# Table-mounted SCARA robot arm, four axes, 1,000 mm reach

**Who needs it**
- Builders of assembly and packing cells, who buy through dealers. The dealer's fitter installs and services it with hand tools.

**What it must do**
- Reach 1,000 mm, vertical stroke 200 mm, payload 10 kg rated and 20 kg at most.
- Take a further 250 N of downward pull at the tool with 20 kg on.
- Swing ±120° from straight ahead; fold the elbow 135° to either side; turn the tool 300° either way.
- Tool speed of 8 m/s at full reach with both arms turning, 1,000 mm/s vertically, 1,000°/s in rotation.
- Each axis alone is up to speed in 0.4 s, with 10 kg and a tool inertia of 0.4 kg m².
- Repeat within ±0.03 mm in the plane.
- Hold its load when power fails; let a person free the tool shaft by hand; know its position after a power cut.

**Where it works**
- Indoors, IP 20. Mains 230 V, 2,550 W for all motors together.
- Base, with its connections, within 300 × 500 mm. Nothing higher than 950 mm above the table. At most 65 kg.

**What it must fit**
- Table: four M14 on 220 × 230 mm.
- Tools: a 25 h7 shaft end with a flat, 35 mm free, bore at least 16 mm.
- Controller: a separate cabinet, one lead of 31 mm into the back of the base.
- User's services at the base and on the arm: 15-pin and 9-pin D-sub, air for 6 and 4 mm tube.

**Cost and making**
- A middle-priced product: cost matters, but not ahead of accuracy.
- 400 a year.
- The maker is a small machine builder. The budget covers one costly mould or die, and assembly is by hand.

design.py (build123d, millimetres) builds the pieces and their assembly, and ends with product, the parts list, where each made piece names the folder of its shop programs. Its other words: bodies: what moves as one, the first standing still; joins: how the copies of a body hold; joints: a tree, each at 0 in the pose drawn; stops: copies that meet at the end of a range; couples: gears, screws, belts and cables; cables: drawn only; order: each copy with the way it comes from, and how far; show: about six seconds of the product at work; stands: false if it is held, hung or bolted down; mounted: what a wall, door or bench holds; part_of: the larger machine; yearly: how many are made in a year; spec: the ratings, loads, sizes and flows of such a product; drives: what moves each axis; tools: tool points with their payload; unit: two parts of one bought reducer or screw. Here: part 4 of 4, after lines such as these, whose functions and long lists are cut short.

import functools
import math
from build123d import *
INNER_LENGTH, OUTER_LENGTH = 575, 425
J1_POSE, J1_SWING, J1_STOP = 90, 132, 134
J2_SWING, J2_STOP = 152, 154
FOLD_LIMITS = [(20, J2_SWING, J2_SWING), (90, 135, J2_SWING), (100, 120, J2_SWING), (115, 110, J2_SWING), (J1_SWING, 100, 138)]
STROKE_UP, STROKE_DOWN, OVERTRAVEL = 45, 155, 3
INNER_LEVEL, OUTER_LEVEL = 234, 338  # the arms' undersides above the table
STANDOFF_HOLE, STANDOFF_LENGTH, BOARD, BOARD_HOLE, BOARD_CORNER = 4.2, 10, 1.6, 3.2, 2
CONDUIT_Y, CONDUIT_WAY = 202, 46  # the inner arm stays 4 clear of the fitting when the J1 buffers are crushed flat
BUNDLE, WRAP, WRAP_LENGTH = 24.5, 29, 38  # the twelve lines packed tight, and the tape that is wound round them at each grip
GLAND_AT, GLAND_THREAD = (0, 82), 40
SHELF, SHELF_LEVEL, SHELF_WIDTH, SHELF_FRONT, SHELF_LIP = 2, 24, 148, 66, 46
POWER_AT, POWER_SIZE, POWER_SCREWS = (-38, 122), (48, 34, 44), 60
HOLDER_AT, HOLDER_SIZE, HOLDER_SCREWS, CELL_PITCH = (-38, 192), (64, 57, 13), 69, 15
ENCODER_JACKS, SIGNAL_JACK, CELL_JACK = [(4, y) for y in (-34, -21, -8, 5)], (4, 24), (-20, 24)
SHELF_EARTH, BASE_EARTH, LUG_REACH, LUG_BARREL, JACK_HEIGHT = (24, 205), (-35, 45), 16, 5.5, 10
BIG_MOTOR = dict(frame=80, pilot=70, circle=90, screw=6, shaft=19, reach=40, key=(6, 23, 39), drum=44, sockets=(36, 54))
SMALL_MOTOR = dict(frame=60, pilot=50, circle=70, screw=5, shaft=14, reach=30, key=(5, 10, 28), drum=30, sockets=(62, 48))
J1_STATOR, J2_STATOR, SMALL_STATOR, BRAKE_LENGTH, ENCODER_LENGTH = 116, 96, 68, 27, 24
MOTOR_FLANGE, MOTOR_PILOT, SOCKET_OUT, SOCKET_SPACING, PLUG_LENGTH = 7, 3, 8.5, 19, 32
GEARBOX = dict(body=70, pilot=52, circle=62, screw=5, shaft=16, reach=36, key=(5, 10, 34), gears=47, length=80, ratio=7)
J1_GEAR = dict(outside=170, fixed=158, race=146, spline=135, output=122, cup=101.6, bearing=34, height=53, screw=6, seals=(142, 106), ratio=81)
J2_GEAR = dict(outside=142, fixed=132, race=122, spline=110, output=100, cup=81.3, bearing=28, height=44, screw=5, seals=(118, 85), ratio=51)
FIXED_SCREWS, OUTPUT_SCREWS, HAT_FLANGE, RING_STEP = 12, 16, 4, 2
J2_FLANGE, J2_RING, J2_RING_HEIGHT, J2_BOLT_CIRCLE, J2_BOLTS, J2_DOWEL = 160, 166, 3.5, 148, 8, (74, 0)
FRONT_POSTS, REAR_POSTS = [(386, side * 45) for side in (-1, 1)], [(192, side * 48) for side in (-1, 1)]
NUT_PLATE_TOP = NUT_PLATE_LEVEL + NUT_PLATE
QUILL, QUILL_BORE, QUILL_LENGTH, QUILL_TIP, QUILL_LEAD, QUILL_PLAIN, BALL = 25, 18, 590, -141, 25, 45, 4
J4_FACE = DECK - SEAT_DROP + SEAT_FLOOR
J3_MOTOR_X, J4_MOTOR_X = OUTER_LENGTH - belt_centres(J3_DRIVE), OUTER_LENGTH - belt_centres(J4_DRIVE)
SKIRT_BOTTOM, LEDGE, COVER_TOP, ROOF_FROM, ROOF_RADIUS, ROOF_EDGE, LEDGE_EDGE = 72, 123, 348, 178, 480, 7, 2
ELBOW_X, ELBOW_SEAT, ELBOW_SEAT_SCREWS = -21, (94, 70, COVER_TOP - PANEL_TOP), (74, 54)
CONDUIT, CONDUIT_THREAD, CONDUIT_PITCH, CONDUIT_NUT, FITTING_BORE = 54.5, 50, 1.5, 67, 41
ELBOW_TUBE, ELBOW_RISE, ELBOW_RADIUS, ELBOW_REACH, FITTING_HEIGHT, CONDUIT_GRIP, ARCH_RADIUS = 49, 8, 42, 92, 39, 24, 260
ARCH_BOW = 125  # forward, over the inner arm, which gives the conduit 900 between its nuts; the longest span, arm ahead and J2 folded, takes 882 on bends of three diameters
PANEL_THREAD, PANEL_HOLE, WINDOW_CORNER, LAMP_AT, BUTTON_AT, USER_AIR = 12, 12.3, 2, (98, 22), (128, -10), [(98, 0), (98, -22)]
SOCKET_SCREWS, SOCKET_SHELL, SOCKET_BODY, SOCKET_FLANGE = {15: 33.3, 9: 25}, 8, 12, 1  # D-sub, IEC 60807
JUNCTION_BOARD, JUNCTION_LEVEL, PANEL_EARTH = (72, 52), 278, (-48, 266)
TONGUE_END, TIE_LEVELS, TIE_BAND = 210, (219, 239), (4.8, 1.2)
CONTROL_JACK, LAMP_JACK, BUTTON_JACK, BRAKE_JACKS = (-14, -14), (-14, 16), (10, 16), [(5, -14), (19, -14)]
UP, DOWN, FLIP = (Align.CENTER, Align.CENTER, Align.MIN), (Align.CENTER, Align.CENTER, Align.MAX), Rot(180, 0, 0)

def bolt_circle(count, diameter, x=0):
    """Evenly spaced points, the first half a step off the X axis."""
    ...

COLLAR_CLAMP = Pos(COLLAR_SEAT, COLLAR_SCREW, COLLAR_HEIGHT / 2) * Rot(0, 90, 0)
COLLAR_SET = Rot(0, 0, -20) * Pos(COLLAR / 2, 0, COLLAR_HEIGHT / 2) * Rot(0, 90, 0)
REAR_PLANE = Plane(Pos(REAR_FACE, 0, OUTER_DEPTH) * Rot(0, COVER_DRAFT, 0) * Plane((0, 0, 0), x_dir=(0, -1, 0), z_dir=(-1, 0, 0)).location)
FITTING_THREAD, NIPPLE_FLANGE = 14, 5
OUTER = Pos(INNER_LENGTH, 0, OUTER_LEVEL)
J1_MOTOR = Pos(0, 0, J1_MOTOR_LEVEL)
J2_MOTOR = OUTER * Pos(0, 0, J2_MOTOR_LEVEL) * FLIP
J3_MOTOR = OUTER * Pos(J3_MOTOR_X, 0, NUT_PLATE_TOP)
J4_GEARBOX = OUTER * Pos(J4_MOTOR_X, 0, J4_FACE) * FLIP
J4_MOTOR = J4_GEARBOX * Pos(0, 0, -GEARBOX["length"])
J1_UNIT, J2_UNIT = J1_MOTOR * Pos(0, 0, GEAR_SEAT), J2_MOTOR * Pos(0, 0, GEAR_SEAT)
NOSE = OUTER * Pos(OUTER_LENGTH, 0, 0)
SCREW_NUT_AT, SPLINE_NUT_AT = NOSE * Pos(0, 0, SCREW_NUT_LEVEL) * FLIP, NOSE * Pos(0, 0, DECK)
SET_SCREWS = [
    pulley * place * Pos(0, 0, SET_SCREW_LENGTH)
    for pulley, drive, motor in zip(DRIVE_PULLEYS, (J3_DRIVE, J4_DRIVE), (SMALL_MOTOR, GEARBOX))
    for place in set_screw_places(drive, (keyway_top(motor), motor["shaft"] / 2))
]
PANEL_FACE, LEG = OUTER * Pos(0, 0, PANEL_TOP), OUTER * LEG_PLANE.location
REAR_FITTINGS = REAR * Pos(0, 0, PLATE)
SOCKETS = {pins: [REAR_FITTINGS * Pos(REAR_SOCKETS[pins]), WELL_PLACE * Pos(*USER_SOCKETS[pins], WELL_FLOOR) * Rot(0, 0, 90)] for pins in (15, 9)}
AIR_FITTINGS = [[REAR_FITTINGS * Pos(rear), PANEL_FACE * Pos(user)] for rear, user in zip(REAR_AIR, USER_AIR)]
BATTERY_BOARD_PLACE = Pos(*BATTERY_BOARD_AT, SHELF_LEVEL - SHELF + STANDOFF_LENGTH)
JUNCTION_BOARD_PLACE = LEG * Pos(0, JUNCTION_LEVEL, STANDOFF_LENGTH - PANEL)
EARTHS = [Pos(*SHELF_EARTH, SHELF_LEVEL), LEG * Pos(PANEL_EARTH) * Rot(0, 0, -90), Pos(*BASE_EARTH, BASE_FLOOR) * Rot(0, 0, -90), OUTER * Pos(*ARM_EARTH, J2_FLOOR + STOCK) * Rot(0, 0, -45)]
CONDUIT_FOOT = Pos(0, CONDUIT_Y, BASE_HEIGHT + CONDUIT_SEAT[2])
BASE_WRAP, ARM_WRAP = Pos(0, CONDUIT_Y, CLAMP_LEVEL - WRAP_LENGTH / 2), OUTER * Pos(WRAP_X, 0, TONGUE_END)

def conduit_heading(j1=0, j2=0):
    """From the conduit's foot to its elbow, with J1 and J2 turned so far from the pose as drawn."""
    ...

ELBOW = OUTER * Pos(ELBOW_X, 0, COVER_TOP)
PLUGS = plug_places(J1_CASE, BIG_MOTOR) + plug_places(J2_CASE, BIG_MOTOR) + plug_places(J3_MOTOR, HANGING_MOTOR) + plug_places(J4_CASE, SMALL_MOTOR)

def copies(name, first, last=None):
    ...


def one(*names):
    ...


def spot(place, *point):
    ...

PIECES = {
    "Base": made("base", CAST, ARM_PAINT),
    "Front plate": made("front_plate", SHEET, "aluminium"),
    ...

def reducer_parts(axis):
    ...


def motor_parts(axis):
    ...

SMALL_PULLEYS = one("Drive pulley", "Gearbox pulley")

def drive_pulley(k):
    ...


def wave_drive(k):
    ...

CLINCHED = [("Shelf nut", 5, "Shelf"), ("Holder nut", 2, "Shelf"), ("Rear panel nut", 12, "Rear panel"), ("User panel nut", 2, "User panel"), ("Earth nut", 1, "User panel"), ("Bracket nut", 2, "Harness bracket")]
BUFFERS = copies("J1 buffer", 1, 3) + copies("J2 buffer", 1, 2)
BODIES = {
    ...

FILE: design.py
    "outer arm": [
        *one("Outer arm", "J2 flange", "J2 stator", "J2 encoder", "J2 flexspline", "J2 outer ring", "J2 crossed rollers", "J2 lip seal", "J2 flange O-ring", "J2 stop block"),
        *one("Nut plate", "Screw nut bearing", "Spline nut bearing", "J3 motor plate", "J3 stator", "J3 brake", "J3 encoder", "J3 belt", "Quill buffer"),
        *one("J4 gearbox seat", "Gearbox housing", "J4 stator", "J4 brake", "J4 encoder", "J4 belt", "Belt cover", "Lower nut cover"),
        *one("Rear panel", "User panel", "Junction board", "Status lamp", "Brake release button", "Elbow seat", "Elbow nipple", "Motor cover"),
        *one("Harness bracket", "Earth nut"), *copies("Cable tie", 1, 2), "Harness wrap-2", *copies("Bracket nut", 1, 2), *copies("Rear panel nut", 1, 12), *copies("Socket nut", 5, 8), "Earth lug-4", "Earth screw-4",
        *one("Socket well"), *copies("Well screw", 1, 4), *copies("User panel nut", 1, 2), *copies("Panel toe screw", 1, 2), *copies("Post washer", 1, 4), *copies("J2 flange washer", 1, 8),
        *[f"{name}-2" for name in ("Dowel", "Motor O-ring", "Socket 15-pin", "Socket 9-pin", "Air fitting 6", "Air fitting 4", "Earth lug", "Earth screw")],
        *copies("J2 flange screw", 1, 8), *copies("J2 bearing screw", 1, 12), *copies("Arm motor screw", 5, 8), *copies("Stop block screw", 1, 2), *copies("Post", 1, 4),
        *copies("Post screw", 1, 4), *copies("Nut screw", 1, 12), *copies("J3 motor screw", 1, 4), *copies("J4 motor screw", 1, 4), *copies("Gearbox screw", 1, 4),
        *copies("Power plug", 2, 4), *copies("Encoder plug", 2, 4), *copies("Slide washer", 1, 8), *copies("Slide screw", 1, 8), *one("Jack screw", "Jack nut", "Wedge screw"),
        *copies("Belt cover screw", 1, 6), *copies("Nut cover screw", 1, 4), *copies("Panel foot screw", 1, 3), *copies("Elbow seat screw", 1, 4), *copies("Skirt screw", 1, 4),
        *copies("Cover screw", 1, 12), *copies("Standoff", 5, 8), *copies("Board screw", 5, 8), *copies("Socket screw", 5, 8), *copies("Panel nut", 3, 6),
    ],
    "spline nut": [*one("Spline nut", "Spline nut pulley"), *copies("J4 pulley screw", 1, 6)],
    "quill": [*one("Quill", "Circlip"), *copies("Stop collar", 1, 2), *copies("Collar screw", 1, 2), *copies("Collar set screw", 1, 2)],
    "screw nut": [*one("Screw nut", "Screw nut pulley"), "Quill buffer-2", *copies("J3 pulley screw", 1, 6)],
    "J1 rotor": wave_drive(1),
    "J2 rotor": wave_drive(2),
    "J3 rotor": [*one("J3 rotor"), *drive_pulley(1)],
    "J4 carrier": [*one("Gearbox carrier"), *drive_pulley(2)],
    "J4 rotor": one("J4 rotor", "Gearbox sun"),
    "elbow": one("Conduit elbow"),
    "conduit foot": one("Conduit fitting"),
}


def hinge(name, on, moves, place, **more):
    return {"name": name, "type": "hinge", "on": on, "moves": moves, "at": spot(place, 0, 0, 0), "axis": [0, 0, 1], **more}


def put(names, way=(0, 0, 1), travel=60):
    return {"put": names, "from": [round(v, 4) for v in way], "travel": travel}


def outward(place):
    return tuple(Plane(place).z_dir)


ABOVE, BELOW, AHEAD, BEHIND = (0, 0, 1), (0, 0, -1), (0, -1, 0), (0, 1, 0)


def plugs(k):
    return [f"Power plug-{k}", f"Encoder plug-{k}"]


def arm_drive(k, gear_side, motor_side):
    """Motor, flange and reducer of J1 or J2, built on the bench."""
    return {"group": f"J{k} drive", "steps": [
        {"put": one(f"J{k} flange")},
        put([f"Motor O-ring-{k}"], motor_side),
        put(motor_parts(f"J{k}"), motor_side),
        put(copies("Arm motor screw", 4 * k - 3, 4 * k), motor_side, 140),
        put(one(f"J{k} flange O-ring"), gear_side),
        put(reducer_parts(f"J{k}"), gear_side),
        put(copies(f"J{k} bearing screw", 1, FIXED_SCREWS), gear_side, 80),
        put([f"Wave generator washer-{k}"], gear_side),
        put([f"Shaft screw-{k}", *copies("Washer screw", 3 * k - 2, 3 * k)], gear_side),
        put(plugs(k), motor_side, 100),
    ]}


def flanged_pulley(k, motor_side):
    return {"group": f"J{k + 2} pulley", "steps": [
        {"put": [SMALL_PULLEYS[k - 1]]},
        put([f"Pulley flange-{2 * k - 1}"], motor_side),
        put(copies("Pulley flange screw", 6 * k - 5, 6 * k - 3), motor_side),
    ]}


def set_screws(k):
    return [put([f"Pulley set screw-{n}"], outward(SET_SCREWS[n - 1]), 20) for n in (2 * k - 1, 2 * k)]


def stop_bolts(first, last, screws, way):
    return [put(copies("Stop bush", first, last), way), put(screws, way), put(BUFFERS[first - 1 : last], way)]


def panel_parts(k, way, fittings, nuts):
    """Sockets, unions and their nuts in the rear plate (1) or the user panel and its well (2)."""
    return [
        put([f"{name}-{k}" for name in ("Socket 15-pin", "Socket 9-pin", "Air fitting 6", "Air fitting 4")] + fittings, way),
        put(copies("Socket screw", 4 * k - 3, 4 * k), way),
        put(nuts + copies("Socket nut", 4 * k - 3, 4 * k), [-v for v in way], 30),
    ]


def board_steps(k, board, way):
    return [
        put(copies("Standoff", 4 * k - 3, 4 * k), [-v for v in way], 20),
        put(one(board), way, 20),
        put([f"Earth lug-{k}"], way, 20),
        put([*copies("Board screw", 4 * k - 3, 4 * k), f"Earth screw-{k}"], way, 20),
    ]


ORDER = [
    {"put": one("Base")},
    put(copies("Table bolt", 1, 4)),
    put(["Dowel-1", "Earth lug-3"]),
    put(["Earth screw-3"]),
    arm_drive(1, ABOVE, BELOW),
    put(["@J1 drive"], ABOVE, 150),
    put(copies("J1 flange screw", 1, 9)),
    put(one("J1 stop block", "Conduit seat")),
    put(copies("Conduit seat screw", 1, 2)),
    put(one("Clamp bar"), BEHIND, 90),
    put(copies("Clamp bar screw", 1, 2)),
    *stop_bolts(1, 2, copies("Base stop screw", 1, 2), ABOVE),
    {"group": "inner arm", "steps": [
        {"put": one("Inner arm")},
        put(["J1 output O-ring-1", "Port plug-2"], BELOW),
        put(["J2 output O-ring-1", "Port plug-1"]),
        put(copies("Core cap", 1, 2), BELOW),
        put(copies("Bottom cap screw", 7, 18), BELOW),
        *stop_bolts(3, 3, one("J1 stop screw"), BELOW),
        *stop_bolts(4, 5, copies("J2 stop screw", 1, 2), ABOVE),
    ]},
    put(["@inner arm"], ABOVE, 70),
    put(copies("J1 output washer", 1, OUTPUT_SCREWS)),
    put(copies("J1 output screw", 1, OUTPUT_SCREWS), ABOVE, 80),
    put(one("J1 cap")),
    put(copies("J1 cap screw", 1, 8)),
    arm_drive(2, BELOW, ABOVE),
    put(["@J2 drive"]),
    put(copies("J2 output washer", 1, OUTPUT_SCREWS), BELOW),
    put(copies("J2 output screw", 1, OUTPUT_SCREWS), BELOW, 80),
    put(one("J2 cap"), BELOW),
    put(copies("Bottom cap screw", 1, 6), BELOW),
    {"group": "outer arm", "steps": [
        {"put": one("Outer arm")},
        put(["Dowel-2", "J2 stop block-1"], BELOW),
        put(copies("Stop block screw", 1, 2), BELOW),
        put(["Earth lug-4"], ABOVE, 70),
        put(["Earth screw-4"], ABOVE, 80),
    ]},
    put(["@outer arm"], ABOVE, 160),
    put(copies("J2 flange washer", 1, J2_BOLTS), ABOVE, 90),
    put(copies("J2 flange screw", 1, J2_BOLTS), ABOVE, 90),
    flanged_pulley(2, ABOVE),
    {"group": "J4 drive", "steps": [
        {"put": one("J4 gearbox seat")},
        put(one("Gearbox housing", "Gearbox carrier", "Gearbox sun")),
        put(copies("Gearbox screw", 1, 4), BELOW),
        put(motor_parts("J4")),
        put(copies("J4 motor screw", 1, 4), ABOVE, 130),
        put(plugs(4), BELOW, 15),
        put(["@J4 pulley"], BELOW),
        *set_screws(2),
    ]},
    put(["@J4 drive"], ABOVE, 230),
    put(copies("Slide washer", 5, 8), ABOVE, 200),
    put(copies("Slide screw", 5, 8), ABOVE, 200),
    put(one("Quill", "Screw nut bearing", "Screw nut", "Spline nut bearing", "Spline nut"), ABOVE, 390),
    put(copies("Nut screw", 7, 12), BELOW),
    put(one("Spline nut pulley"), BELOW, 180),
    put(copies("J4 pulley screw", 1, 6), BELOW),
    put(one("J4 belt"), BELOW, 180),
    put(["Pulley flange-4"], BELOW),
    put(copies("Pulley flange screw", 10, 12), BELOW),
    put(one("Wedge screw"), ABOVE, 200),  # tensions the J4 belt to 380 N a strand; then the four slide screws are drawn tight
    put(copies("Post", 1, 4), ABOVE, 170),
    flanged_pulley(1, BELOW),
    {"group": "J3 drive", "steps": [
        {"put": one("Nut plate")},
        put(one("J3 motor plate")),
        put(copies("Slide washer", 1, 4)),
        put(copies("Slide screw", 1, 4)),
        put(["Jack nut-1"], (-1, 0, 0), 20),
        put(["Jack screw-1"], (-1, 0, 0), 30),
        put(motor_parts("J3"), BELOW),
        put(copies("J3 motor screw", 1, 4), BELOW, 130),
        put(plugs(3), BELOW),
        put(["@J3 pulley"]),
        *set_screws(1),
    ]},
    put(["@J3 drive"], ABOVE, 340),
    put(copies("Post washer", 1, 4)),
    put(copies("Post screw", 1, 4), ABOVE, 190),
    put(copies("Nut screw", 1, 6)),
    put(one("Screw nut pulley"), ABOVE, 220),
    put(copies("J3 pulley screw", 1, 6)),
    put(["Quill buffer-2"], ABOVE, 190),
    put(one("J3 belt"), ABOVE, 210),
    put(["Pulley flange-2"]),
    put(copies("Pulley flange screw", 4, 6)),
    {"group": "belt cover", "steps": [
        {"put": one("Lower nut cover")},
        put(one("Quill buffer"), BELOW),
        put(one("Belt cover")),
        put(copies("Nut cover screw", 1, 4)),
    ]},
    put(["@belt cover"], BELOW, 150),
    put(copies("Belt cover screw", 1, 6), BELOW),
    put(["Stop collar-1"], BELOW, 70),
    put(["Stop collar-2"]),
    put(one("Circlip"), ABOVE, 20),  # the loose collar is slid down for this, and pushed up over the ring before it is clamped
    put(copies("Collar screw", 1, 2), outward(COLLAR_CLAMP)),
    put(copies("Collar set screw", 1, 2), outward(COLLAR_SET)),
    {"group": "rear panel", "steps": [
        {"put": one("Rear panel")},
        put(copies("Rear panel nut", 1, 4), BELOW, 10),
        put(copies("Rear panel nut", 5, 12), outward(REAR_PLANE.location * FLIP), 10),
    ]},
    put(["@rear panel"]),
    put(copies("Panel foot screw", 1, 3)),
    {"group": "user panel", "steps": [
        {"put": one("User panel")},
        put(one("Earth nut"), outward(LEG * FLIP), 10),
        put(copies("User panel nut", 1, 2), BELOW, 10),
        *board_steps(2, "Junction board", outward(LEG)),
        put(one("Socket well"), BELOW),
        put(copies("Well screw", 1, 4)),
        *panel_parts(2, ABOVE, one("Status lamp", "Brake release button"), copies("Panel nut", 3, 6)),
    ]},
    put(["@user panel"], ABOVE, 120),
    put([*copies("Panel toe screw", 1, 2), "Elbow seat-1"], ABOVE, 110),
    {"group": "harness bracket", "steps": [{"put": one("Harness bracket")}, put(copies("Bracket nut", 1, 2), BELOW, 10)]},
    put(["@harness bracket"], BELOW),
    put(copies("Elbow seat screw", 1, 4)),
    # The harness is plugged in on the arm and tied, and lies in the cover's open slot. Elbow, conduit and foot are slid over its
    # free end, whose crimped contacts are then pushed into their housings in the base. Swung straight back, the elbow lets the cover off.
    {"put": ["Harness wrap-2"], "in_place": "wound"},
    {"put": copies("Cable tie", 1, 2), "in_place": "tied"},
    put(one("Motor cover"), ABOVE, 390),
    put(copies("Skirt screw", 1, 4)),
    put(copies("Cover screw", 1, 8), outward(REAR_PLANE.location)),
    put(copies("Cover screw", 9, 12)),
    put(one("Elbow nipple", "Conduit elbow")),
    put(one("Fitting nipple", "Conduit fitting")),
    # The harness is clamped untwisted, with the arm straight ahead; each line keeps a loop between clamp and plug.
    put(["Harness clamp-1"], BEHIND, 70),
    {"put": ["Harness wrap-1"], "in_place": "wound"},
    put(["Harness clamp-2"], BEHIND),
    put(one("Clamp cover"), BEHIND),
    put(copies("Clamp screw", 1, 2), BEHIND, 80),
    {"group": "rear plate", "steps": [
        {"put": one("Shelf")},
        put(copies("Shelf nut", 1, 3) + copies("Holder nut", 1, 2), BELOW, 10),
        put(copies("Shelf nut", 4, 5), AHEAD, 10),
        *board_steps(1, "Battery board", ABOVE),
        put(one("Power connector", "Cell holder")),
        put(copies("Connector screw", 1, 2) + copies("Holder screw", 1, 2)),
        put(copies("Cell", 1, 4)),
        put(one("Rear plate"), BEHIND),
        put(copies("Shelf screw", 1, 2), BEHIND),
        *panel_parts(1, BEHIND, one("Gland"), [*copies("Panel nut", 1, 2), "Gland nut-1"]),
    ]},
    put(["@rear plate"], BEHIND, 190),
    put(copies("Plate screw", 8, 14), BEHIND),
    put(one("Front plate"), AHEAD),
    put(copies("Plate screw", 1, 7), AHEAD),
]



CROWN, FOOT_MOUTH = OUTER_LEVEL + COVER_TOP + ELBOW_RISE + ELBOW_RADIUS, CONDUIT_FOOT.position.Z + FITTING_HEIGHT
ARCH_RISE, ARCH_BEND = CROWN - ARCH_RADIUS - FOOT_MOUTH, ARCH_RADIUS * math.pi / 2
ARCH_RUN = ARCH_RISE + ARCH_BEND + INNER_LENGTH + ELBOW_X - ARCH_RADIUS - ELBOW_REACH
LANES = bolt_circle(9, 28) + bolt_circle(3, 9.5)  # across the conduit, where the lines lie loose; and in the wraps, where they touch
PACKED = [(9.5, 3.8), (5.8, 7.2), (-1, 9.2), (-6.3, 7.5), (-10.2, -0.5), (-7.1, -5.1), (-1, -8.7), (5.7, -6.7), (9.2, -1.2), (1.1, 3.6), (-5.1, 1.6), (0.7, -2.4)]
OUT, BACK, IN = (1, 0, 0), (-1, 0, 0), (0, 0, -1)
POWER, BRAKE, SIGNAL, EARTH, AIR = "#e8731a plastic", "#202020 plastic", "#3d8a4a plastic", "#b5c22b plastic", "#3a78c9 plastic"


def via(body, place, point, way):
    """A point of a cable and its heading there, both given in a group's own frame."""
    return [body, spot(place, *point), [round(v, 3) for v in ((place * Pos(*way)).position - place.position).normalized()]]


def in_base(point, way, place=Location()):
    return via("base", place, point, way)


def in_arm(point, way, place=OUTER):
    return via("outer arm", place, point, way)


def arch_point(run):
    """The conduit's middle, so far along an upright, a quarter circle and a level run; its spare length lies forward, over the inner arm."""
    turn, share = min(max(run - ARCH_RISE, 0), ARCH_BEND) / ARCH_RADIUS, math.pi * run / ARCH_RUN
    x = ARCH_RADIUS * (1 - math.cos(turn)) + max(run - ARCH_RISE - ARCH_BEND, 0)
    y = CONDUIT_Y * math.cos(share / 2) ** 2 - ARCH_BOW * math.sin(share) ** 2
    return Vector(x, y, FOOT_MOUTH + min(run, ARCH_RISE) + ARCH_RADIUS * math.sin(turn))


def arch(u=0, v=0):
    """Through the conduit, u from its middle toward the inside of the bends and v to the side."""
    points = [via("conduit foot", CONDUIT_FOOT, (u, v, FITTING_HEIGHT - CONDUIT_GRIP + 2), ABOVE)]
    for body, run in (("conduit foot", ARCH_RISE), ("conduit foot", ARCH_RISE + ARCH_BEND / 2), ("elbow", ARCH_RISE + ARCH_BEND)):
        way = arch_point(run + 1) - arch_point(run - 1)
        points.append(via(body, Plane(arch_point(run), Vector(BEHIND).cross(way), way).location, (u, v, 0), ABOVE))
    return [*points, via("elbow", ELBOW, (CONDUIT_GRIP - ELBOW_REACH - 2, v, ELBOW_RISE + ELBOW_RADIUS - u), OUT)]


def cable(diameter, finish, *points):
    return {"d": diameter, "finish": finish, "through": list(points)}


def harness(lane, diameter, finish, start, *end):
    """From the clamp in the base, loose through the conduit and both swivels, to the ties; the twist spreads over these 1.2 metres, but is drawn at the swivels"""
    (u, v), (x, y) = LANES[lane], PACKED[lane]
    clamp = [in_base((x, y, z), ABOVE, BASE_WRAP) for z in (0, WRAP_LENGTH)]
    elbow = [via("elbow", ELBOW, (-ELBOW_RADIUS, v, ELBOW_RISE + ELBOW_RADIUS - u), OUT), via("elbow", ELBOW, (-u, v, ELBOW_RISE), BELOW)]
    ties = [in_arm((-x, y, z), BELOW, ARM_WRAP) for z in (WRAP_LENGTH, 0)]
    return cable(diameter, finish, *start, *clamp, in_base((u, v, -FITTING_THREAD / 2), ABOVE, CONDUIT_FOOT), *arch(u, v), *elbow, *ties, *end)


def slack_line(lane, diameter, finish, start, turn, *end):
    """Up from the shelf, over, down at the turn and up again into the clamp: this loop lets the shelf come out, and no pull reaches the plug."""
    level = BASE_WRAP.position.Z
    rise, fall, clamp = Vector(*start[-1][1][:2], level), Vector(*turn, level), (BASE_WRAP * Pos(PACKED[lane])).position
    over, under = [in_base(tuple((a + b) / 2 + Vector(0, 0, side * (b - a).length / 2)), tuple(b - a)) for a, b, side in ((rise, fall, 1), (fall, clamp, -1))]
    return harness(lane, diameter, finish, [*start, in_base(tuple(rise), ABOVE), over, in_base(tuple(fall), BELOW), under], *end)


def from_connector(x, y):
    return [in_base((POWER_AT[0] + x, POWER_AT[1] + y, SHELF_LEVEL + POWER_SIZE[2]), ABOVE)]


def battery_jack(at, way=ABOVE):
    return in_base((*at, BOARD + JACK_HEIGHT), way, BATTERY_BOARD_PLACE)


def junction_jack(at, way=IN):
    return in_arm((*at, BOARD + JACK_HEIGHT), way, JUNCTION_BOARD_PLACE)


def to_plug(k):
    return via("base" if k < 2 else "outer arm", PLUGS[k], (0, 0, PLUG_LENGTH), IN)


def user_line(lane, diameter, finish, ends, depth, back, loop):
    """From a fitting in the rear plate, by a loop that lets the plate come out and runs back to the clamp, to its twin in the user panel."""
    x, _, z = ends[0].position
    side = math.copysign(1, x)
    slack = [in_base((side * 76, 115, z - 8), AHEAD), in_base((side * 42, 78, (z - 8 + back[1]) / 2), (-side, 0, 0)), *[in_base((back[0], y, back[1]), BEHIND) for y in (112, 170)]]
    rising = in_arm((0, 0, OUTER_LEVEL + TONGUE_END - ends[1].position.Z), ABOVE, ends[1])
    return harness(lane, diameter, finish, [in_base((0, 0, -depth), IN, ends[0]), *slack], in_arm(loop, OUT), rising, in_arm((0, 0, -depth), ABOVE, ends[1]))


def under_motor(side, radius, z):
    """A loop under the J1 motor, which lets the shelf come out."""
    x = side * 70
    turn = [in_base((x, 12, z), AHEAD), in_base((x - side * radius, 12 - radius, z), (-side, 0, 0)), in_base((x - 2 * side * radius, 12, z), BEHIND)]
    return [*turn, in_base((side * SOCKET_SPACING / 2, BIG_MOTOR["frame"] / 2 + SOCKET_OUT, z + 1.3 * radius + 6), ABOVE)]


def brake_lead(jack, x, z):
    side = -SMALL_MOTOR["frame"] / 2
    return cable(4, BRAKE, junction_jack(jack, ABOVE), in_arm((122, -jack[0] - 10, 238), (0, -0.4, -1)), in_arm((REAR_POSTS[0][0], -63, z + 8), (1, 0, -0.3)), in_arm((x - 24, -54, z), OUT), in_arm((x, side, z), BEHIND))


# Rails, all from the controller, which stands in a cabinet of its own on 230 V 12 A and reaches the base through the gland:
#   three phases of up to 200 V from each of its four servo drives: J1 5.2 A (15.6 peak), J2 4.1 A (12.3), J3 2.8 A (8.4), J4 2.8 A (6.3);
#   24 V 1 A for the two brakes (0.3 A each) and the lamp; 5 V 0.6 A for the four encoders; earth;
#   and 3.6 V 0.2 mA from the four cells, which keeps the encoders' turn counts.
# J1 motor:    drive 1, power connector, 4 x 1.5 mm2, power plug 1.   J1 encoder: drive 1, battery board J1, 3 pairs, encoder plug 1.
# J2 motor:    drive 2, power connector, 4 x 1.0 mm2, power plug 2.   J2 encoder: drive 2, battery board J2, 3 pairs, encoder plug 2.
# J3 motor:    drive 3, power connector, 4 x 0.75 mm2, power plug 3.  J3 encoder: drive 3, battery board J3, 3 pairs, encoder plug 3.
# J4 motor:    drive 4, power connector, 4 x 0.75 mm2, power plug 4.  J4 encoder: drive 4, battery board J4, 3 pairs, encoder plug 4.
# Brakes:      the controller's brake output or the release button, 4 x 0.5 mm2 to junction board J1, then J2 and J3 to the two coils.
# Button and lamp: junction board J4 and J5.
# Earth: 2.5 mm2 from the power connector to the lugs on base and shelf, and on to those on user panel and outer arm; each motor has its own core.
#   The inner arm holds nothing live. Fuses for the mains and the drives are the controller's; cells and 24 V have theirs on the boards.
# Screens: every motor and encoder lead is screened. A motor lead's braid is clamped in its M12 plug and in the shell of the power connector,
#   which is screwed to the shelf. An encoder lead's goes from its M12 plug to the last pin of its header; the battery board joins these pins,
#   passes them on to the drives, and bonds them to the shelf by its four plated screw holes. The gland bonds the outer braid of the controller's lead.
# The lines in the conduit are robot cables for 360 degrees of twist a metre; between clamp and ties they get 210 at most.
# The stop button is the controller's. Its two channels stop the drives under power (category 1), then open the relay of the brake output and
#   cut the torque; without power, relays short the motors' windings. A suppressor on the junction board lets both brakes close in 20 ms.
GLAND_PLACE, LUG_CRIMP = REAR_FITTINGS * Pos(GLAND_AT), (LUG_REACH - 4, 0, LUG_BARREL / 2)
CABLES = [
    cable(CONDUIT, "#1b1b1b plastic", *arch()),
    cable(31, BRAKE, in_base((0, 0, 42), IN, GLAND_PLACE), in_base((0, 0, -12), IN, GLAND_PLACE)),
    cable(11, POWER, in_base((8, -2, 0), IN, GLAND_PLACE), in_base((POWER_AT[0] + 10, POWER_AT[1] + POWER_SIZE[1] / 2, SHELF_LEVEL + 34), AHEAD)),
    cable(8, SIGNAL, in_base((-8, 0, 0), IN, GLAND_PLACE), in_base((30, 190, GLAND_AT[1] + 2), (0.45, -1, 0)), battery_jack(SIGNAL_JACK, BELOW)),
    cable(3, BRAKE, in_base((HOLDER_AT[0] + 24, HOLDER_AT[1] - 27, SHELF_LEVEL + HOLDER_SIZE[2]), ABOVE), in_base((1, 158, 60), (1, -0.45, 0)), battery_jack(CELL_JACK, BELOW)),
    cable(4, EARTH, in_base((POWER_AT[0] + POWER_SIZE[0] / 2, POWER_AT[1] + 12, SHELF_LEVEL + 40), OUT), in_base((34, 166, 64), (1, 0.8, 0)), in_base((66, 190, 42), (0, 1, -1)), in_base(LUG_CRIMP, BACK, EARTHS[0])),
    cable(8, POWER, in_base((POWER_AT[0] + 14, POWER_AT[1] - POWER_SIZE[1] / 2, SHELF_LEVEL + 30), AHEAD), *under_motor(-1, 39, 32), to_plug(0)),
    cable(6, SIGNAL, battery_jack(ENCODER_JACKS[0]), in_base((53, 58, 76), AHEAD), *under_motor(1, 30, 52), to_plug(1)),
    cable(4, EARTH, in_base((POWER_AT[0] - 14, POWER_AT[1] - POWER_SIZE[1] / 2, SHELF_LEVEL + 12), AHEAD), in_base((-76, -10, 20), AHEAD), in_base((-55, -32, 14), OUT), in_base(LUG_CRIMP, BACK, EARTHS[2])),
    cable(4, EARTH, in_arm(LUG_CRIMP, OUT, EARTHS[1]), in_arm((130, 46, 95), (-0.3, 0, -1)), in_arm(LUG_CRIMP, BACK, EARTHS[3])),
    slack_line(5, 7, POWER, from_connector(-15, -8), (-50, 180), in_arm((18, -12, 146), (1, 0, -0.6)), to_plug(2)),
    slack_line(8, 6, SIGNAL, [battery_jack(ENCODER_JACKS[1])], (46, 158), in_arm((14, 10, 144), (1, 0, -0.6)), to_plug(3)),
    slack_line(10, 7, POWER, from_connector(0, -8), (-2, 148), in_arm((36, -2, 152), (1, 0, -0.3)), in_arm((176, -9.5, 104), OUT), to_plug(4)),
    slack_line(11, 6, SIGNAL, [battery_jack(ENCODER_JACKS[2])], (8, 142), in_arm((36, 6, 156), (1, 0, -0.3)), in_arm((180, 9.5, 108), OUT), to_plug(5)),
    slack_line(6, 7, POWER, from_connector(15, -8), (12, 150), in_arm((36, 20, 146), (1, 0, -0.4)), in_arm((185, 22, 92), OUT), in_arm((302, 36, 98), OUT), to_plug(6)),
    slack_line(9, 6, SIGNAL, [battery_jack(ENCODER_JACKS[3])], (64, 166), in_arm((36, 26, 154), (1, 0, -0.4)), in_arm((185, 30, 102), OUT), in_arm((288, 36, 107), OUT), to_plug(7)),
    slack_line(3, 5, BRAKE, from_connector(-8, 8), (-68, 176), in_arm((30, 16, 166), OUT), in_arm((104, 14, 224), (0.4, 0, 1)), junction_jack(CONTROL_JACK)),
    slack_line(0, 4, EARTH, [in_base(LUG_CRIMP, OUT, EARTHS[0]), in_base((58, 207, 44), ABOVE), in_base((48, 224, 96), ABOVE)], (66, 176), in_arm((90, 46, 170), OUT), in_arm(LUG_CRIMP, BACK, EARTHS[1])),
    user_line(7, 7, SIGNAL, SOCKETS[15], SOCKET_BODY, (12, 112), (14, -2, 178)),
    user_line(2, 6, SIGNAL, SOCKETS[9], SOCKET_BODY, (-4, 96), (22, 6, 170)),
    user_line(1, 6, AIR, AIR_FITTINGS[0], 18, (24, 80), (40, -4, 164)),
    user_line(4, 4, AIR, AIR_FITTINGS[1], 18, (-12, 78), (40, -20, 164)),
    cable(3, BRAKE, in_arm((*BUTTON_AT, -20), BELOW, PANEL_FACE), junction_jack(BUTTON_JACK)),
    cable(3, BRAKE, in_arm((*LAMP_AT, -20), BELOW, PANEL_FACE), in_arm((LAMP_AT[0] + 20, 18, JUNCTION_LEVEL + LAMP_JACK[1]), OUT), junction_jack(LAMP_JACK)),
    brake_lead(BRAKE_JACKS[1], J3_MOTOR_X, NUT_PLATE_TOP - SMALL_STATOR - BRAKE_LENGTH / 2),
    brake_lead(BRAKE_JACKS[0], J4_MOTOR_X, J4_FACE + GEARBOX["length"] + SMALL_STATOR + BRAKE_LENGTH / 2),
]


def swivels(j1, j2):
    """The conduit turns its foot and its elbow toward each other."""
    turn = conduit_heading(j1, j2) - conduit_heading()
    return {"foot swivel": round(turn), "elbow swivel": round(turn - j1 - j2)}


# The controller's table of J1, the least J2 and the most J2, from the pose as drawn; it refuses every move that would leave it.
# Within it the quill and its collars stay 40 from conduit, base, gland and lead, to whichever side the conduit sways.
J2_RANGES = sorted([side * j1 - J1_POSE, *sorted((side * back, -side * front))] for j1, back, front in FOLD_LIMITS for side in (-1, 1))
TOOL_POINT = spot(NOSE, 0, 0, QUILL_TIP)
SWINGS = [(-35, -55, 0), (-125, 70, 180)]  # J1, J2 and J4 over the place where a part is picked, and where it is set down
product = {
    "name": "Four-axis SCARA robot, 1,000 mm reach",
    "yearly": 400,
    "pieces": PIECES,
    "bodies": BODIES,
    "joins": [
        ["Dowel-1", "Base-1", "press"], ["Dowel-2", "Outer arm-1", "press"],
        *[[f"Standoff-{k}", "Shelf-1" if k < 5 else "User panel-1", "press"] for k in range(1, 9)],
        *[[nut, f"{sheet}-1", "press"] for name, count, sheet in CLINCHED for nut in copies(name, 1, count)],
        *[[tie, held, "tie"] for tie in copies("Cable tie", 1, 2) for held in ("Harness bracket-1", "Harness wrap-2")],
        *[["Harness wrap-1", half, "clamp"] for half in copies("Harness clamp", 1, 2)],
        ["Circlip-1", "Quill-1", "snap"],
        *[[buffer, bush, "press"] for buffer, bush in zip(BUFFERS, copies("Stop bush", 1, 5))],
        *[[f"Stop collar-{k}", "Quill-1", "clamp"] for k in (1, 2)],
        *[[cell, "Cell holder-1", "snap"] for cell in copies("Cell", 1, 4)],
        ["Quill buffer-1", "Lower nut cover-1", "glue"], ["Quill buffer-2", "Screw nut pulley-1", "glue"],
    ],
    "joints": [
        hinge("J1", "base", "inner arm", J1_UNIT, range=[-J1_SWING - J1_POSE, J1_SWING - J1_POSE]),
        hinge("J2", "inner arm", "outer arm", J2_UNIT, range=[-J2_SWING, J2_SWING], after={"J1": -J1_POSE}, range_by_J1=J2_RANGES),  # whole with the arm ahead
        hinge("J4", "outer arm", "spline nut", SPLINE_NUT_AT, range=[-360, 360]),
        {"name": "J3", "type": "slide", "on": "spline nut", "moves": "quill", "at": spot(SPLINE_NUT_AT, 0, 0, 0), "axis": [0, 0, 1], "range": [-STROKE_DOWN, STROKE_UP]},
        hinge("J1 motor", "base", "J1 rotor", J1_MOTOR),
        hinge("J2 motor", "outer arm", "J2 rotor", J2_MOTOR),
        hinge("screw nut", "outer arm", "screw nut", SCREW_NUT_AT),
        hinge("J3 motor", "outer arm", "J3 rotor", J3_MOTOR),
        hinge("J4 gearbox", "outer arm", "J4 carrier", J4_GEARBOX),
        hinge("J4 motor", "outer arm", "J4 rotor", J4_MOTOR),
        # The swivels have no stop and no drive: the conduit holds each within one turn
        hinge("elbow swivel", "outer arm", "elbow", ELBOW, range=[-180, 180]),
        hinge("foot swivel", "base", "conduit foot", CONDUIT_FOOT, range=[-250, 110]),
    ],
    "stops": [  # J1 and J2 meet their buffers two degrees beyond their ranges, at the speed of setting up or after the drives have braked; J4 has only the controller's limit
        {"joint": "J3", "at": STROKE_UP + OVERTRAVEL, "between": ["Stop collar-1", "Quill buffer-1"]},
        {"joint": "J3", "at": -STROKE_DOWN - OVERTRAVEL, "between": ["Stop collar-2", "Quill buffer-2"]},
    ],
    "couples": [
        {"follows": "J1 motor", "drive": "J1", "ratio": J1_GEAR["ratio"], "between": one("J1 wave generator", "J1 circular spline"), "unit": True},
        {"follows": "J2 motor", "drive": "J2", "ratio": -J2_GEAR["ratio"], "between": one("J2 wave generator", "J2 circular spline"), "unit": True},
        # The J3 motor also turns the screw nut one for one with J4, so that the quill keeps its height; only the lift is coupled here
        {"follows": "screw nut", "drive": "J3", "ratio": -360 / QUILL_LEAD, "between": one("Screw nut", "Quill"), "unit": True},
        # The belts' ratios are those of their teeth: 42 to 21, and 60 to 28.
        {"follows": "J3 motor", "drive": "screw nut", "between": ["Drive pulley-1", "Screw nut pulley-1"], "belt": "J3 belt-1"},
        {"follows": "J4 gearbox", "drive": "J4", "between": ["Gearbox pulley-1", "Spline nut pulley-1"], "belt": "J4 belt-1"},
        {"follows": "J4 motor", "drive": "J4 gearbox", "ratio": GEARBOX["ratio"], "between": one("Gearbox sun", "Gearbox carrier"), "unit": True},
    ],
    "drives": [
        {"joint": "J1", "by": one("J1 stator", "J1 rotor"), "rated": 180, "peak": 540, "speed": 295},
        {"joint": "J2", "by": one("J2 stator", "J2 rotor"), "rated": 85, "peak": 255, "speed": 525},
        {"joint": "J3", "by": one("J3 stator", "J3 rotor"), "rated": 540, "peak": 1600, "speed": 1100, "brake": True, "with": "J4"},  # at 5,280 rpm; the brake holds 750 N
        {"joint": "J4", "by": one("J4 stator", "J4 rotor"), "rated": 16, "peak": 36, "speed": 1200, "brake": True},  # the drive limits the peak to 750 N of belt pull; eleven teeth carry 1,050
    ],
    "tools": [{"on": "Quill-1", "at": TOOL_POINT, "payload_kg": 20}],
    "cables": CABLES,
    "order": ORDER,
    "show": [
        step
        for j1, j2, j4 in SWINGS
        for step in (
            {"move": {"J1": j1, "J2": j2, "J3": STROKE_UP, "J4": j4, **swivels(j1, j2)}, "seconds": 1.3},
            {"move": {"J3": 5 - STROKE_DOWN}, "seconds": 0.6},
            {"move": {"J3": STROKE_UP}, "seconds": 0.6},
        )
    ] + [{"move": {"J1": 0, "J2": 0, "J3": 0, "J4": 0, **swivels(0, 0)}, "seconds": 1.3}],
    "stands": False,
    "mounted": one("Base"),
    "part_of": "work cell, to whose table it is bolted",  # it is sold by itself; the user's cell gives it the table and the guards
    "spec": {
        "grams": 50000,
        "volts": 230, "watts": 2550, "ip": 20,  # the controller's mains, and the four motors together
        "loads": [{"on": "Quill-1", "newtons": 450, "way": [0, 0, -1], "at": TOOL_POINT}],  # 20 kg, and 250 N of pull
    },
}
